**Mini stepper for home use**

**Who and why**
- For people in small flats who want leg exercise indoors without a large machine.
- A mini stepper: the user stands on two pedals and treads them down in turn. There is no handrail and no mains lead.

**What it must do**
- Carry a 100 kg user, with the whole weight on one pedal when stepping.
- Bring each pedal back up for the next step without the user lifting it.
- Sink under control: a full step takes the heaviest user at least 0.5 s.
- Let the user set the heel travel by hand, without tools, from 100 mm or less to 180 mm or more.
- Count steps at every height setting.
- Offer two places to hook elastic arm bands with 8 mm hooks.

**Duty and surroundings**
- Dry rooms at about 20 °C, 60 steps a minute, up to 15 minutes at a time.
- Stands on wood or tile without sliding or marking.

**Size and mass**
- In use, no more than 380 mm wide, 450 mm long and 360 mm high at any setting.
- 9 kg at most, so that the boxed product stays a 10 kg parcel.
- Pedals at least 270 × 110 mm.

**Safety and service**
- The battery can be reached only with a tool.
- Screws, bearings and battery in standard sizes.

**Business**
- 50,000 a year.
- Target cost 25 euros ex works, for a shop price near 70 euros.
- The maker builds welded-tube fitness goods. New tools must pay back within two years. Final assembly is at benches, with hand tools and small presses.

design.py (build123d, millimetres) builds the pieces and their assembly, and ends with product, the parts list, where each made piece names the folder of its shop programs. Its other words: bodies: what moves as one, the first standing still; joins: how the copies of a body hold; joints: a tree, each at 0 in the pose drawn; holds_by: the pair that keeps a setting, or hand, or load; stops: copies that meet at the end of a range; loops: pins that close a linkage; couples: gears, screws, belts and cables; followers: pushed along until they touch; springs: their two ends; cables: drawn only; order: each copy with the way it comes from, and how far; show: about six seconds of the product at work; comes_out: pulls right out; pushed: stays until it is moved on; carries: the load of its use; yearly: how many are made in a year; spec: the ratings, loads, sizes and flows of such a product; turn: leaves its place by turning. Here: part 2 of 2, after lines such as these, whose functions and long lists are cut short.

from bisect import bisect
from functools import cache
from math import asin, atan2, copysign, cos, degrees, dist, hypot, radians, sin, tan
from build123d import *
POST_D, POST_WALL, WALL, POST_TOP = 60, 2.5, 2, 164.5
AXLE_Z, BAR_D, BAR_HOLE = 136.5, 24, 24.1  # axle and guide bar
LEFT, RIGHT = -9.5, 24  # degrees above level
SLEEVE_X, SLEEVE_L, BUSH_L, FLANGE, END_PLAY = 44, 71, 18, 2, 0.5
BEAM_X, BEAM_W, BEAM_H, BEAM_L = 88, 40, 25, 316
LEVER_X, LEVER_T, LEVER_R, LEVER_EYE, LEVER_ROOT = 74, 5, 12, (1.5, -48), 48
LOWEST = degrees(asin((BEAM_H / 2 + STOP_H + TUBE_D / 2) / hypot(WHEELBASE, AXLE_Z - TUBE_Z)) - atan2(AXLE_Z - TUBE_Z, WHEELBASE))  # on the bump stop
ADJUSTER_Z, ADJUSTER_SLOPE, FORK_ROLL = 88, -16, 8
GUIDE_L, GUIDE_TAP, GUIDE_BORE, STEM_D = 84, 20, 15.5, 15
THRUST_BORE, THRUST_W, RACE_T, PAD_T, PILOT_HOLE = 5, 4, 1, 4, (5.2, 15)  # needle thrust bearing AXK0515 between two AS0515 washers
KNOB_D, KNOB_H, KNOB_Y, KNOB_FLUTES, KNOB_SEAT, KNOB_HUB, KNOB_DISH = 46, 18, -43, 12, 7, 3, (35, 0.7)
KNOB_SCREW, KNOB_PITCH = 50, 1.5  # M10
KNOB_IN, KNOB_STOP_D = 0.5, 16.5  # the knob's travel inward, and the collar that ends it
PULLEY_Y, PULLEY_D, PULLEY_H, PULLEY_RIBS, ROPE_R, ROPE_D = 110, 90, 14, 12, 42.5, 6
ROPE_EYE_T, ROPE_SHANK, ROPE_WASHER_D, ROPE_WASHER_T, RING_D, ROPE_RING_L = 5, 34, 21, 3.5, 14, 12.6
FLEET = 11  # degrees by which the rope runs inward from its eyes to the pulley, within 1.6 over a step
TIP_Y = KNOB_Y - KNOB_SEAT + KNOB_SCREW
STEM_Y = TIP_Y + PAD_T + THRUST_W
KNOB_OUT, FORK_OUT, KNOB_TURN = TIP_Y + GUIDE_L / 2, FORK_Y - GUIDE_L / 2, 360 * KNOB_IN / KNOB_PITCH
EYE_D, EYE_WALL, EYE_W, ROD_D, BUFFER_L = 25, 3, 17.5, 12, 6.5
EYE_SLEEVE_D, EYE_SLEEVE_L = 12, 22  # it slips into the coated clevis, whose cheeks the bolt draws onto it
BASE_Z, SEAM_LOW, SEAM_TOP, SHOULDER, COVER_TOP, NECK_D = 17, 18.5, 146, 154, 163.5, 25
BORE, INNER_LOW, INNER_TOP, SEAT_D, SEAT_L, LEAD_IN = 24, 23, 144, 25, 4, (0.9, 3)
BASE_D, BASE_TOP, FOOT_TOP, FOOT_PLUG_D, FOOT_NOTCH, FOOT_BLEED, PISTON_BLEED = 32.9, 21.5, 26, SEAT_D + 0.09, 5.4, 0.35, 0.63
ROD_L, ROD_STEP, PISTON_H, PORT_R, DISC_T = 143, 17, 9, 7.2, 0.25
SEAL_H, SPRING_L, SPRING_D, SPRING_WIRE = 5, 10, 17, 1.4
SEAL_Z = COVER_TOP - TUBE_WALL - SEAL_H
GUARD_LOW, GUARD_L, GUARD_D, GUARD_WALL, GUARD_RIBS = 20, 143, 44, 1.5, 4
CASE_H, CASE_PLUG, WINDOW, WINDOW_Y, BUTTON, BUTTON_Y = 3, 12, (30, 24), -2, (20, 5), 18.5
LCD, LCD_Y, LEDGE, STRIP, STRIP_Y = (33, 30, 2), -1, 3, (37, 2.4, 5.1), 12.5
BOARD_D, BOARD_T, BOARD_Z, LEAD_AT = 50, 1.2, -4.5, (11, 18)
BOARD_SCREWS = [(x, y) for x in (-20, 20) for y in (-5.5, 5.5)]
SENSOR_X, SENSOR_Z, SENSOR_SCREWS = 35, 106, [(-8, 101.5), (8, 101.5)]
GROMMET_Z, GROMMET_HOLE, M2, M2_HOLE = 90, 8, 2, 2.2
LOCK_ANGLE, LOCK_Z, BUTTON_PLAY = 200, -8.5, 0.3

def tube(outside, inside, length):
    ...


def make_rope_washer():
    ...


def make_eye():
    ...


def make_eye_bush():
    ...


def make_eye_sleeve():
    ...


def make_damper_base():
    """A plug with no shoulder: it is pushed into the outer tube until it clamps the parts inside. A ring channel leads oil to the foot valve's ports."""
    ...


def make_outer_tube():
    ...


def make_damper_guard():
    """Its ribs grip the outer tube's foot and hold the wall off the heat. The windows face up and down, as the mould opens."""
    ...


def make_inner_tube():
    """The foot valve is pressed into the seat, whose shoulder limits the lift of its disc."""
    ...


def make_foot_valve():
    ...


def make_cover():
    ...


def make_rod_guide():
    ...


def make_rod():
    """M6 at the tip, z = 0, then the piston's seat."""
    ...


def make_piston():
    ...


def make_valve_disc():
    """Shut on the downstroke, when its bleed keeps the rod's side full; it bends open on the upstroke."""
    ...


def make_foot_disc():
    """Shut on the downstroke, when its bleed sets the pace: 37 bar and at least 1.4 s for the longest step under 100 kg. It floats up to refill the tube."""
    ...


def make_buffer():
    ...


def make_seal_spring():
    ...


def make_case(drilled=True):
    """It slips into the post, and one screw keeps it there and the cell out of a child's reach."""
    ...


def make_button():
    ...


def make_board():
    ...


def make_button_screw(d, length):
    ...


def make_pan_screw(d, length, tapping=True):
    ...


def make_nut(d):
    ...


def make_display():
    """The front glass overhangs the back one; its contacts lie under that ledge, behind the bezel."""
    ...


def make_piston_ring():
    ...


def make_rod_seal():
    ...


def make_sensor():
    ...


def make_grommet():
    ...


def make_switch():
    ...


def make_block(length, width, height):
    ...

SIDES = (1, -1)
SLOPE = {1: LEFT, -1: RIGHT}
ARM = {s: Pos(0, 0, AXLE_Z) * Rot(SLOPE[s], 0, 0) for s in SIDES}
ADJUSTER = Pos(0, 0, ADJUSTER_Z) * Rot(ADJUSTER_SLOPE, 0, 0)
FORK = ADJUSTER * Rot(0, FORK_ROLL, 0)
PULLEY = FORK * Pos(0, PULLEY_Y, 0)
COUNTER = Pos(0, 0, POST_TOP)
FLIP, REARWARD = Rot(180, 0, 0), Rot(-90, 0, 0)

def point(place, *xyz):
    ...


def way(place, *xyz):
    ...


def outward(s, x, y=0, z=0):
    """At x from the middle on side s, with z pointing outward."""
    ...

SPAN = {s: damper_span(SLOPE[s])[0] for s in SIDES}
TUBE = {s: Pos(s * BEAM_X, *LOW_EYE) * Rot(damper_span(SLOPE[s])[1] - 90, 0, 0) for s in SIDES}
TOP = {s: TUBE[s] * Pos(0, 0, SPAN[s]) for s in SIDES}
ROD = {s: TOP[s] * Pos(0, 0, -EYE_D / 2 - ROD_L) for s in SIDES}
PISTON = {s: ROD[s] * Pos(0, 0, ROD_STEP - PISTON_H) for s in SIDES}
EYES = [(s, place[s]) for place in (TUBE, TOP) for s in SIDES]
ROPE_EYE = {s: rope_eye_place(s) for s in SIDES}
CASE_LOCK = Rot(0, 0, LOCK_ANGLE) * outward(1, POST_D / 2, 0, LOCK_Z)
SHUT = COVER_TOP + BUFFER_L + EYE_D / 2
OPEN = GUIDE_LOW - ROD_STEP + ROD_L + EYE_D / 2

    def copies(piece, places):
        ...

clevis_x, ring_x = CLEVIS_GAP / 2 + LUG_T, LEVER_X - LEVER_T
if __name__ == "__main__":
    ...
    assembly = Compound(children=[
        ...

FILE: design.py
        *copies(make_rope_washer(), [ARM[s] * outward(s, x, *LEVER_EYE) for s in SIDES for x in (ring_x - ROPE_WASHER_T, ring_x - ROPE_RING_L)]),  # Rope washer
        *copies(make_button_screw(8, 30), [ARM[s] * outward(s, LEVER_X, *LEVER_EYE) for s in SIDES]),  # Rope bolt
        *copies(make_button_screw(8, 40), [eye * outward(s, clevis_x) for s, eye in EYES]),  # Damper bolt
        *copies(tube(16, 8.4, 1.6), [eye * outward(-s, clevis_x) for s, eye in EYES]),  # Washer

        *copies(make_nut(8), [eye * outward(-s, clevis_x + 1.6) for s, eye in EYES] + [ARM[s] * outward(s, ring_x - ROPE_RING_L - FLANGE, *LEVER_EYE) * FLIP for s in SIDES]),  # Lock nut
        *copies(make_eye(), [eye * outward(1, -EYE_W / 2) for s, eye in EYES]),  # Eye
        *copies(make_eye_bush(), [eye * outward(k, EYE_W / 2) * FLIP for s, eye in EYES for k in SIDES]),  # Eye bush
        *copies(make_eye_sleeve(), [eye * outward(1, -EYE_SLEEVE_L / 2) for s, eye in EYES]),  # Eye sleeve
        *copies(make_damper_base(), TUBE.values()),  # Damper base
        *copies(make_outer_tube(), [TUBE[s] * Pos(0, 0, SEAM_LOW) for s in SIDES]),  # Outer tube
        *copies(make_damper_guard(), [TUBE[s] * Pos(0, 0, GUARD_LOW) for s in SIDES]),  # Damper guard
        *copies(make_inner_tube(), [TUBE[s] * Pos(0, 0, INNER_LOW) for s in SIDES]),  # Inner tube
        *copies(make_foot_valve(), TUBE.values()),  # Foot valve
        *copies(make_foot_disc(), [TUBE[s] * Pos(0, 0, FOOT_TOP) for s in SIDES]),  # Foot disc
        *copies(make_cover(), TUBE.values()),  # Cover
        *copies(make_rod_guide(), TUBE.values()),  # Rod guide
        *copies(make_seal_spring(), [TUBE[s] * Pos(0, 0, SEAL_Z - 1 - SPRING_L) for s in SIDES]),  # Seal spring
        *copies(tube(21, 12.5, 1), [TUBE[s] * Pos(0, 0, SEAL_Z - 1) for s in SIDES]),  # Seal washer
        *copies(make_rod_seal(), [TUBE[s] * Pos(0, 0, SEAL_Z) for s in SIDES]),  # Rod seal
        *copies(make_rod(), ROD.values()),  # Rod
        *copies(make_buffer(), [ROD[s] * Pos(0, 0, ROD_L - BUFFER_L) for s in SIDES]),  # Buffer
        *copies(make_piston(), PISTON.values()),  # Piston
        *copies(make_piston_ring(), [PISTON[s] * Pos(0, 0, PISTON_H / 2) for s in SIDES]),  # Piston ring
        *copies(make_valve_disc(), [PISTON[s] * FLIP for s in SIDES]),  # Valve disc
        *copies(make_nut(6), [PISTON[s] * Pos(0, 0, -DISC_T) * FLIP for s in SIDES]),  # Piston nut
        COUNTER * make_case(),  # Case-1
        COUNTER * Pos(0, BUTTON_Y, -BUTTON_PLAY) * make_button(),  # Button-1
        COUNTER * Pos(0, LCD_Y, 1 - LCD[2]) * make_display(),  # Display-1
        COUNTER * Pos(0, STRIP_Y, BOARD_Z) * make_block(*STRIP),  # Contact strip-1
        COUNTER * Pos(0, -STRIP_Y, BOARD_Z) * make_block(*STRIP[:2], STRIP[2] - LCD[2] / 2),  # Display pad-1
        COUNTER * Pos(0, 0, BOARD_Z - BOARD_T) * make_board(),  # Board-1
        COUNTER * Pos(0, BUTTON_Y, BOARD_Z) * make_switch(),  # Switch-1
        COUNTER * Pos(0, BUTTON_Y, BOARD_Z + 0.6) * tube(2, 0, 0.9),  # Switch plunger-1
        *copies(make_pan_screw(2.2, 6.5), [COUNTER * Pos(x, y, BOARD_Z - BOARD_T) * FLIP for x, y in BOARD_SCREWS]),  # Board screw
        COUNTER * CASE_LOCK * make_pan_screw(M2, 6, tapping=False),  # Case screw-1
        Pos() * make_sensor(),  # Sensor-1
        *copies(make_pan_screw(M2, 8, tapping=False), [outward(1, SENSOR_X - 1.2, *at) for at in SENSOR_SCREWS]),  # Sensor screw
        outward(1, 0, 0, GROMMET_Z) * make_grommet(),  # Grommet-1
    ])


def made(material, finish, *names):
    return {n: {"folder": n.lower().replace(" ", "_"), "material": material, "finish": finish} for n in names}


def unit(name, material, finish, grams, **more):
    return {"bought": name, "material": material, "finish": finish, "grams": grams, **more}


def named(piece, *numbers):
    return [f"{piece}-{n}" for n in numbers]


def put(copies, direction=None, travel=40):
    step = {"put": [copies] if isinstance(copies, str) else copies}
    return {**step, "from": direction, "travel": travel} if direction else step


BEIGE, BROWN, WHITE, BLACK = "#e2d7ce paint", "#94765b paint", "#dde3ee plastic", "black plastic"
HANDS = (("left", 1, 1), ("right", -1, 2))  # name, side, number of its copies
X, Z = (1, 0, 0), (0, 0, 1)
ALONG, NORMAL = way(ADJUSTER, 0, 1, 0), way(FORK, *Z)
FORWARD, UNDER = way(ADJUSTER, 0, -1, 0), way(FORK, 0, 0, -1)


def arm_steps(hand, s, n):
    up, down, out, inward = way(ARM[s], *Z), way(ARM[s], 0, 0, -1), (s, 0, 0), (-s, 0, 0)
    two = (2 * n - 1, 2 * n)
    welded = [put(f"Sleeve-{n}"), put(f"Beam-{n}", way(ARM[s], 0, 1, 0)), put(f"Lever-{n}", down), put(f"Eyelet-{n}", up), put(f"Clevis-{n}", down), put(f"Pedal plate-{n}", up)]
    magnet = [put("Magnet pin-1", inward), put("Magnet-1", inward), put("Magnet holder-1", inward)] * (s > 0)
    return welded + magnet + [
        put(f"Pivot bush-{two[0]}", inward), put(f"Pivot bush-{two[1]}", out),
        put(f"Bump stop-{n}", down), put(f"Stop washer-{n}", down), put(f"Stop screw-{n}", down),
        put(f"{hand.title()} pedal-1", up, 60), put(named("Pedal screw", *two), up), put(named("Pedal nut", *two), down), put(f"Tread-{n}", up),
        put(f"Rope bolt-{n}", out), put(f"Rope washer-{two[0]}", inward), put(f"Rope eye-{n}", inward), put(f"Rope washer-{two[1]}", inward),
        put(f"Rope ring-{n}", inward), put(f"Lock nut-{n + 4}", inward)]


def damper_steps(hand, s, n):
    """The cover is welded on over a copper mandrel, which leaves the bore smooth. The tube is loaded upside down, and closed far from the seal."""
    # With the rod drawn out, 65 ml of oil go into the open tubes before the foot disc; the base is held down with 2 kN while it is welded
    up, down = way(TUBE[s], *Z), way(TUBE[s], 0, 0, -1)
    loaded = lambda *pieces: [put(f"{piece}-{n}", down, 160) for piece in pieces]
    return [
        {"group": f"{hand} rod", "steps": [put(f"Rod-{n}"), put(f"Eye-{n + 2}", up), *loaded("Buffer")]},
        {"group": f"{hand} piston", "steps": [put(f"Piston-{n}"), put(f"Piston ring-{n}", down)]},
        {"group": f"{hand} base", "steps": [put(f"Damper base-{n}"), put(f"Eye-{n}", down)]},
        {"group": f"{hand} damper", "steps": [
            put(f"Outer tube-{n}"), put(f"Cover-{n}", up), *loaded("Rod seal", "Seal washer", "Seal spring", "Rod guide"), put(f"@{hand} rod", up, 140),
            put(f"@{hand} piston", down, 160), *loaded("Valve disc", "Piston nut", "Inner tube", "Foot disc", "Foot valve"), put(f"@{hand} base", down),
            put(named("Eye bush", 2 * n - 1, 2 * n + 3), X), put(named("Eye bush", 2 * n, 2 * n + 4), (-1, 0, 0)), put(named("Eye sleeve", n, n + 2), X),
            put(f"Damper guard-{n}", down, 180)]}]


def side_steps(hand, s, n):
    out, inward = (s, 0, 0), (-s, 0, 0)
    return [
        *damper_steps(hand, s, n), put(f"@{hand} damper", Z, 80),
        {"group": f"{hand} arm", "steps": arm_steps(hand, s, n)},
        put(f"Collar-{n}", out, 110), {**put(f"@{hand} arm", out, 130), "turn": {"at": (0, 0, AXLE_Z), "axis": X, "angle": 15}},
        put(f"Axle washer-{n}", out), put(f"Axle screw-{n}", out), put(f"Dome cap-{n}", out),
        put(named("Damper bolt", n, n + 2), out, 50), put(named("Washer", n, n + 2), inward, 15), put(named("Lock nut", n, n + 2), inward, 15)]


def side_bodies(hand, s, n):
    two = (2 * n - 1, 2 * n)
    once = ("Sleeve", "Beam", "Pedal plate", "Lever", "Eyelet", "Clevis", "Bump stop", "Stop washer", "Stop screw", "Tread", "Rope ring", "Rope bolt")
    twice = ("Pivot bush", "Pedal nut", "Pedal screw", "Rope washer")
    return {
        f"{hand} arm": [f"{p}-{n}" for p in once] + [c for p in twice for c in named(p, *two)] + named("Lock nut", n + 2, n + 4)
        + [f"{hand.title()} pedal-1", f"Washer-{n + 2}", f"Damper bolt-{n + 2}", f"Eye sleeve-{n + 2}"] + ["Magnet pin-1", "Magnet-1", "Magnet holder-1"] * (s > 0),
        f"{hand} rope eye": [f"Rope eye-{n}"],
        f"{hand} tube": [f"{p}-{n}" for p in ("Eye", "Damper base", "Outer tube", "Inner tube", "Foot valve", "Foot disc", "Cover", "Rod guide", "Seal spring", "Seal washer", "Rod seal", "Damper guard")] + named("Eye bush", *two),
        f"{hand} rod": [f"{p}-{n}" for p in ("Rod", "Buffer", "Piston", "Piston ring", "Valve disc", "Piston nut")] + [f"Eye-{n + 2}"] + named("Eye bush", 2 * n + 3, 2 * n + 4)}

def side_joins(hand, s, n):
    """MIG welds, but the damper's eyes are projection welded and its ends laser welded."""
    welds = (("Sleeve", "Beam"), ("Sleeve", "Lever"), ("Beam", "Lever"), ("Sleeve", "Eyelet"), ("Beam", "Clevis"), ("Beam", "Pedal plate"), ("Damper base", "Eye"), ("Damper base", "Outer tube"), ("Outer tube", "Cover"))
    return [[f"{a}-{n}", f"{b}-{n}", "weld"] for a, b in welds] + [
        [f"Rod-{n}", f"Eye-{n + 2}", "weld"], [f"Buffer-{n}", f"Rod-{n}", "press"], [f"Rod seal-{n}", f"Cover-{n}", "press"], [f"Foot valve-{n}", f"Inner tube-{n}", "press"],
        [f"Tread-{n}", f"{hand.title()} pedal-1", "snap"], [f"Dome cap-{n}", f"Axle washer-{n}", "snap"],
        [f"Heel tube-{n}", "Floor tube-2", "weld"], [f"Foot cap-{n + 4}", f"Heel tube-{n}", "press"], [f"Damper guard-{n}", f"Outer tube-{n}", "press"],
        # The eye bushes are trapped endwise, and work the same where a wide bore leaves them a slip fit
        *[join for k in (2 * n - 1, 2 * n) for join in (
            [f"Lug-{k}", "Floor tube-1", "weld"], [f"Foot cap-{k}", f"Floor tube-{n}", "press"], [f"Pivot bush-{k}", f"Sleeve-{n}", "press"],
            [f"Eye bush-{k}", f"Eye-{n}", "press"], [f"Eye bush-{k + 4}", f"Eye-{n + 2}", "press"])]]


def side_joints(hand, s, n):
    return [
        {"name": f"{hand} step", "type": "hinge", "on": "frame", "moves": f"{hand} arm", "at": point(ARM[s], s * BEAM_X, 0, 0), "axis": X,
         "range": sorted((LOWEST - SLOPE[s], SLOPE[-s] - LOWEST)), "holds_by": "load"},
        {"name": f"{hand} swivel", "type": "hinge", "on": f"{hand} arm", "moves": f"{hand} rope eye", "at": point(ROPE_EYE[s], 0, 0, 0), "axis": X},
        {"name": f"{hand} swing", "type": "hinge", "on": "frame", "moves": f"{hand} tube", "at": point(TUBE[s], 0, 0, 0), "axis": X},
        {"name": f"{hand} stroke", "type": "slide", "on": f"{hand} tube", "moves": f"{hand} rod", "at": point(TUBE[s], 0, 0, INNER_TOP), "axis": way(TUBE[s], *Z), "range": [SHUT - SPAN[s], OPEN - SPAN[s]]}]


def rope_end(hand, s):
    """From the bolt in the lever through the eye's shank."""
    barrel = ROPE_EYE[s] * Rot(0, 0, s * FLEET)
    return [[f"{hand} arm", point(barrel, 0, (RING_D + ROPE_D) / 2, 0), way(barrel, 0, s, 0)], [f"{hand} rope eye", point(barrel, 0, ROPE_SHANK, 0), way(barrel, 0, s, 0)]][::s]

def lead(k):
    """One core of the sensor's lead: through the grommet, down in a loop that lets the counter lift out, and up to its plug."""
    return {"d": 1.2, "finish": BLACK, "through": [
        ["frame", (SENSOR_X - 2, 0.7 * k, SENSOR_Z - 8), (0, 0, -1)], ["frame", (POST_D / 2 + 2, 0.7 * k, GROMMET_Z), (-1, 0, 0)], ["frame", (POST_D / 2 - 5, 0.7 * k, GROMMET_Z), (-1, 0, 0)],
        ["frame", (19, 0.7 * k, GROMMET_Z - 15), (0, 0, -1)], ["frame", (17.5, 9, GROMMET_Z - 32 + 0.7 * k), (0, 1, 0)], ["frame", (16, 18 - 0.7 * k, GROMMET_Z - 15), Z],
        ["frame", (LEAD_AT[0] + k, 17, AXLE_Z - 10), Z], ["frame", point(COUNTER, LEAD_AT[0] + k, LEAD_AT[1], BOARD_Z - BOARD_T), Z]]}


product = {
    "name": "Mini stepper",
    "yearly": 50000,
    "pieces": {
        **made("mild steel S235", BEIGE, "Floor tube", "Heel tube", "Axle", "Guide", "Lug", "Sleeve", "Eyelet", "Magnet pin"),
        **made("structural steel S355", BEIGE, "Post", "Spine", "Beam", "Pedal plate", "Lever", "Clevis"),
        **made("structural steel S355", "zinc steel", "Fork"), **made("cold-heading steel C10C", "zinc steel", "Stem", "Thrust pin", "Pulley spacer"),
        **made("mild steel S235", "zinc steel", "Eye sleeve"),
        **made("mild steel S235", BROWN, "Eye", "Outer tube"), **made("cold-heading steel C10C", BROWN, "Damper base"), **made("steel DC01", BROWN, "Cover"),
        **made("mild steel S235", "steel", "Inner tube"), **made("sintered steel", "steel", "Rod guide", "Piston", "Foot valve", "Rope ring"), **made("spring steel", "steel", "Valve disc", "Foot disc", "Seal spring"),
        **made("steel C45", "chrome", "Rod"), **made("rubber NBR", "#7d6048 rubber", "Buffer"), **made("rubber", "black rubber", "Bump stop"),
        **made("TPE", WHITE, "Foot cap"), **made("PP", WHITE, "Dome cap", "Left pedal", "Right pedal"), **made("TPE", "#a9bad1 plastic", "Tread"),
        **made("PA6", WHITE, "Pivot bush", "Collar", "Rope washer"), **made("PA6", BLACK, "Eye bush"), **made("TPE", BLACK, "Magnet holder"), **made("PA6-GF30", BLACK, "Pulley", "Damper guard"),
        **made("ABS", WHITE, "Knob", "Case", "Button"), **made("FR4", "green", "Board"),
        # The axle screws and the knob's screw carry a nylon locking patch
        **{name: {"bought": size, "finish": "black rubber" if "ORING" in size else "zinc steel"} for name, size in {
            "Axle screw": "ISO7380 M8x20", "Rope bolt": "ISO7380 M8x30", "Damper bolt": "ISO7380 M8x40", "Pulley bolt": "ISO7380 M10x40",
            "Knob screw": "ISO4017 M10x50", "Lock nut": "ISO7040 M8", "Pulley nut": "ISO7040 M10", "Piston nut": "ISO7040 M6", "Pedal nut": "ISO7040 M5",
            "Washer": "ISO7089 M8", "Stop washer": "ISO7089 M5", "Stop screw": "TAPPING 4.8x19", "Board screw": "TAPPING 2.2x6.5", "Sensor screw": "ISO7045 M2x8",
            "Case screw": "ISO7045 M2x6", "Piston ring": "ORING 20x2.5", "Magnet": "MAGNET 5x3"}.items()},
        "Pedal screw": unit("coach bolt DIN 603 M5x16", "steel", "zinc steel", 5, threads=[{"male": True, "d": 5, "pitch": 0.8, "from": [0, 0, -4], "to": [0, 0, -16]}]),
        **{name: unit("double-row ball bearing 4203, 17 x 40 x 16, static rating 9.5 kN", "steel", "steel", grams) for name, grams in (("Bearing outer ring", 55), ("Bearing inner ring", 35))},
        **{name: unit("needle thrust bearing AXK0515 with two AS0515 washers, 5 x 15 x 4, static rating 9.2 kN", "steel", "steel", grams) for name, grams in (("Thrust race", 1), ("Thrust bearing", 2))},
        "Axle washer": unit("wide washer 8.4 x 32 x 2", "steel", "zinc steel", 12),
        "Seal washer": unit("shim washer 12.5 x 21 x 1", "steel", "steel", 2),
        "Rod seal": unit("rod lip seal NBR 12 x 22 x 5", "rubber NBR", "black rubber", 2),
        "Rope eye": unit(f"swaged eye of a 6 mm wire rope, barrel 10 x 21 set at {FLEET} degrees, breaking load 10 kN", "steel", "zinc steel", 23),
        "Display": unit("LCD glass 33 x 30, 3 V", "glass", "#4b514c plastic", 5),
        "Contact strip": unit("elastomeric connector 37 x 2.4 x 5.1", "silicone", "grey rubber", 0.5),
        "Display pad": unit("plain silicone spacer strip 37 x 2.4 x 4.1", "silicone", "grey rubber", 0.4),
        "Switch": unit("tactile switch 5.2 x 5.2 x 1.5, 12 V 50 mA", "steel", "steel", 0.1),
        "Switch plunger": unit("tactile switch 5.2 x 5.2 x 1.5, 12 V 50 mA", "brass", "brass", 0.01),
        "Sensor": unit("reed sensor with lead, normally open, 10 W, pull-in 1.5 to 2 mT, drop-out 0.9 mT or more", "ABS", BLACK, 4),
        "Grommet": unit("slit grommet for an 8 mm hole", "rubber", "black rubber", 0.5)},
    "bodies": {
        "frame": ["Post-1"],
        **{body: copies for hand in HANDS for body, copies in side_bodies(*hand).items()},
        "knob": ["Knob-1", "Knob screw-1"],
        "thrust pin": ["Thrust pin-1", "Thrust race-1"],
        "fork": ["Fork-1", "Stem-1", "Thrust bearing-1", "Bearing inner ring-1", "Pulley spacer-1", "Pulley spacer-2", "Pulley bolt-1", "Pulley nut-1"],
        "pulley": ["Pulley-1", "Bearing outer ring-1"],
        "button": ["Button-1", "Switch plunger-1"]},
    "joins": [
        *[["Post-1", other, "weld"] for other in ("Floor tube-1", "Spine-1", "Axle-1", "Guide-1")], ["Spine-1", "Floor tube-2", "weld"], ["Fork-1", "Stem-1", "weld"],
        ["Magnet pin-1", "Lever-1", "weld"], ["Magnet holder-1", "Magnet pin-1", "press"], ["Knob-1", "Knob screw-1", "overmould"], ["Pulley-1", "Bearing outer ring-1", "overmould"],
        *[[spacer, "Bearing inner ring-1", "press"] for spacer in named("Pulley spacer", 1, 2)], ["Switch-1", "Board-1", "solder"], ["Grommet-1", "Post-1", "snap"],
        *[join for hand in HANDS for join in side_joins(*hand)]],
    "joints": [
        *[joint for hand in HANDS for joint in side_joints(*hand)],
        {"name": "height", "type": "screw", "on": "frame", "moves": "knob", "at": point(ADJUSTER, 0, KNOB_Y, 0), "axis": ALONG, "pitch": KNOB_PITCH,
         "range": [-360 * KNOB_OUT / KNOB_PITCH, KNOB_TURN], "comes_out": True},
        {"name": "fork", "type": "turn-slide", "on": "frame", "moves": "fork", "at": point(ADJUSTER, 0, STEM_Y, 0), "axis": ALONG, "range": {"slide": [-FORK_OUT, KNOB_IN], "turn": [-2.2 * FORK_ROLL, 0.2 * FORK_ROLL]}, "holds_by": ["Thrust pin-1", "Knob screw-1"]},
        {"name": "thrust", "type": "hinge", "on": "fork", "moves": "thrust pin", "at": point(ADJUSTER, 0, TIP_Y + PAD_T + RACE_T, 0), "axis": ALONG},
        {"name": "sheave", "type": "hinge", "on": "fork", "moves": "pulley", "at": point(PULLEY, 0, 0, 0), "axis": NORMAL},
        {"name": "mode", "type": "slide", "on": "frame", "moves": "button", "at": point(COUNTER, 0, BUTTON_Y, 0), "axis": (0, 0, -1), "range": [0, 0.25]}],
    "loops": [{"between": [f"{hand} rod", f"{hand} arm"], "at": point(TOP[s], 0, 0, 0), "axis": X} for hand, s, n in HANDS],
    # The rope swaps the pedals' angles over a whole step, but lags 4 degrees at mid step
    # The knob, from its stop to 8 mm out, also sets the raised pedal between 29 and 3.5 degrees
    "couples": [
        {"follows": "right step", "drive": "left step", "ratio": -1, "cable": True},
        {"follows": "fork.turn", "drive": "left step", "ratio": -2 * FORK_ROLL / (RIGHT - LEFT), "cable": True},
        *[{"follows": f"{hand} swivel", "drive": "left step", "ratio": -s, "cable": True} for hand, s, n in HANDS]],
    "followers": [{"joint": "fork.slide", "between": ["Thrust pin-1", "Knob screw-1"], "pushed": True}],  # the rope's pull keeps the pin on the screw
    "stops": [
        {"joint": "left step", "at": LOWEST - LEFT, "between": ["Bump stop-1", "Floor tube-2"]},
        {"joint": "left step", "at": RIGHT - LOWEST, "between": ["Bump stop-2", "Floor tube-2"]},
        {"joint": "height", "at": KNOB_TURN, "between": ["Knob-1", "Guide-1"]}],
    "springs": [{"copy": f"Seal spring-{n}", "from": [f"{hand} tube", point(TUBE[s], 0, 0, SEAL_Z - 1 - SPRING_L)], "to": [f"{hand} tube", point(TUBE[s], 0, 0, SEAL_Z - 1)]} for hand, s, n in HANDS],
    "cables": [
        # The rope is pre-stretched, and swaged in a jig to 345.5 +2/-0 between the middles of its eyes
        {"d": ROPE_D, "finish": "steel", "through": [
            *rope_end("left", 1),
            *[["fork", point(PULLEY * Rot(0, 0, a), ROPE_R, 0, 0), way(PULLEY * Rot(0, 0, a), 0, 1, 0)] for a in (10, 50, 90, 130, 170)],
            *rope_end("right", -1)]},
        lead(1), lead(-1)],
    "order": [
        put("Floor tube-1"), put(named("Lug", 1, 2, 3, 4), (0, 1, 0)), put("Post-1", Z), put("Guide-1", FORWARD, 90), put("Axle-1", X, 170),
        put("Spine-1", (0, 1, 0)), put("Floor tube-2", (0, 1, 0)), put(named("Heel tube", 1, 2), (0, 1, 0)),
        put(named("Foot cap", 1, 3), X), put(named("Foot cap", 2, 4), (-1, 0, 0)), put(named("Foot cap", 5, 6), (0, 1, 0)),
        put("Sensor-1", X), put(named("Sensor screw", 1, 2), X), put("Grommet-1", X),  # the lead's plug goes through the bare hole
        {"group": "knob", "steps": [put("Knob screw-1"), put("Knob-1", FORWARD)]}, put("@knob", FORWARD, 60),
        {"group": "pulley", "steps": [put(["Bearing outer ring-1", "Bearing inner ring-1"]), put("Pulley-1", NORMAL), put("Pulley spacer-1", NORMAL), put("Pulley spacer-2", UNDER)]},
        {"group": "fork", "steps": [put("Fork-1"), put("Stem-1", FORWARD), put("@pulley", ALONG, 70), put("Pulley bolt-1", NORMAL, 50), put("Pulley nut-1", UNDER),
                                    put(["Thrust race-1", "Thrust bearing-1"], FORWARD), put("Thrust pin-1", FORWARD)]},
        {"put": ["@fork"], "path": [way(ADJUSTER, 0, GUIDE_L / 2 - TIP_Y + 1, 0), (150, 0, 0)]},
        *[step for hand in HANDS for step in side_steps(*hand)],
        {"group": "board", "steps": [put("Board-1"), put(["Switch-1", "Switch plunger-1"], Z)]},
        {"group": "counter", "steps": [
            put("Case-1"), put(["Display-1", "Button-1"], (0, 0, -1)), put(["Contact strip-1", "Display pad-1"], (0, 0, -1)),
            put("@board", (0, 0, -1)), put(named("Board screw", 1, 2, 3, 4), (0, 0, -1))]},
        put("@counter", Z, 20), put("Case screw-1", way(CASE_LOCK, *Z), 10)],
    "show": [
        *[{"move": {"left step": angle, "sheave": angle * hypot(*LEVER_EYE) / ROPE_R}, "seconds": 1.2} for angle in (RIGHT - LOWEST, LOWEST - LEFT, RIGHT - LOWEST, 0)],
        {"move": {"height": 90}, "seconds": 1}],
    "carries": [{"on": ["Tread-1"], "newtons": 981}],
    "spec": {"grams": 8400, "volts": 3, "loads": [{"on": f"Tread-{n}", "newtons": 981} for n in (1, 2)] + [{"in": "Inner tube-1", "bar": 69}]},
}
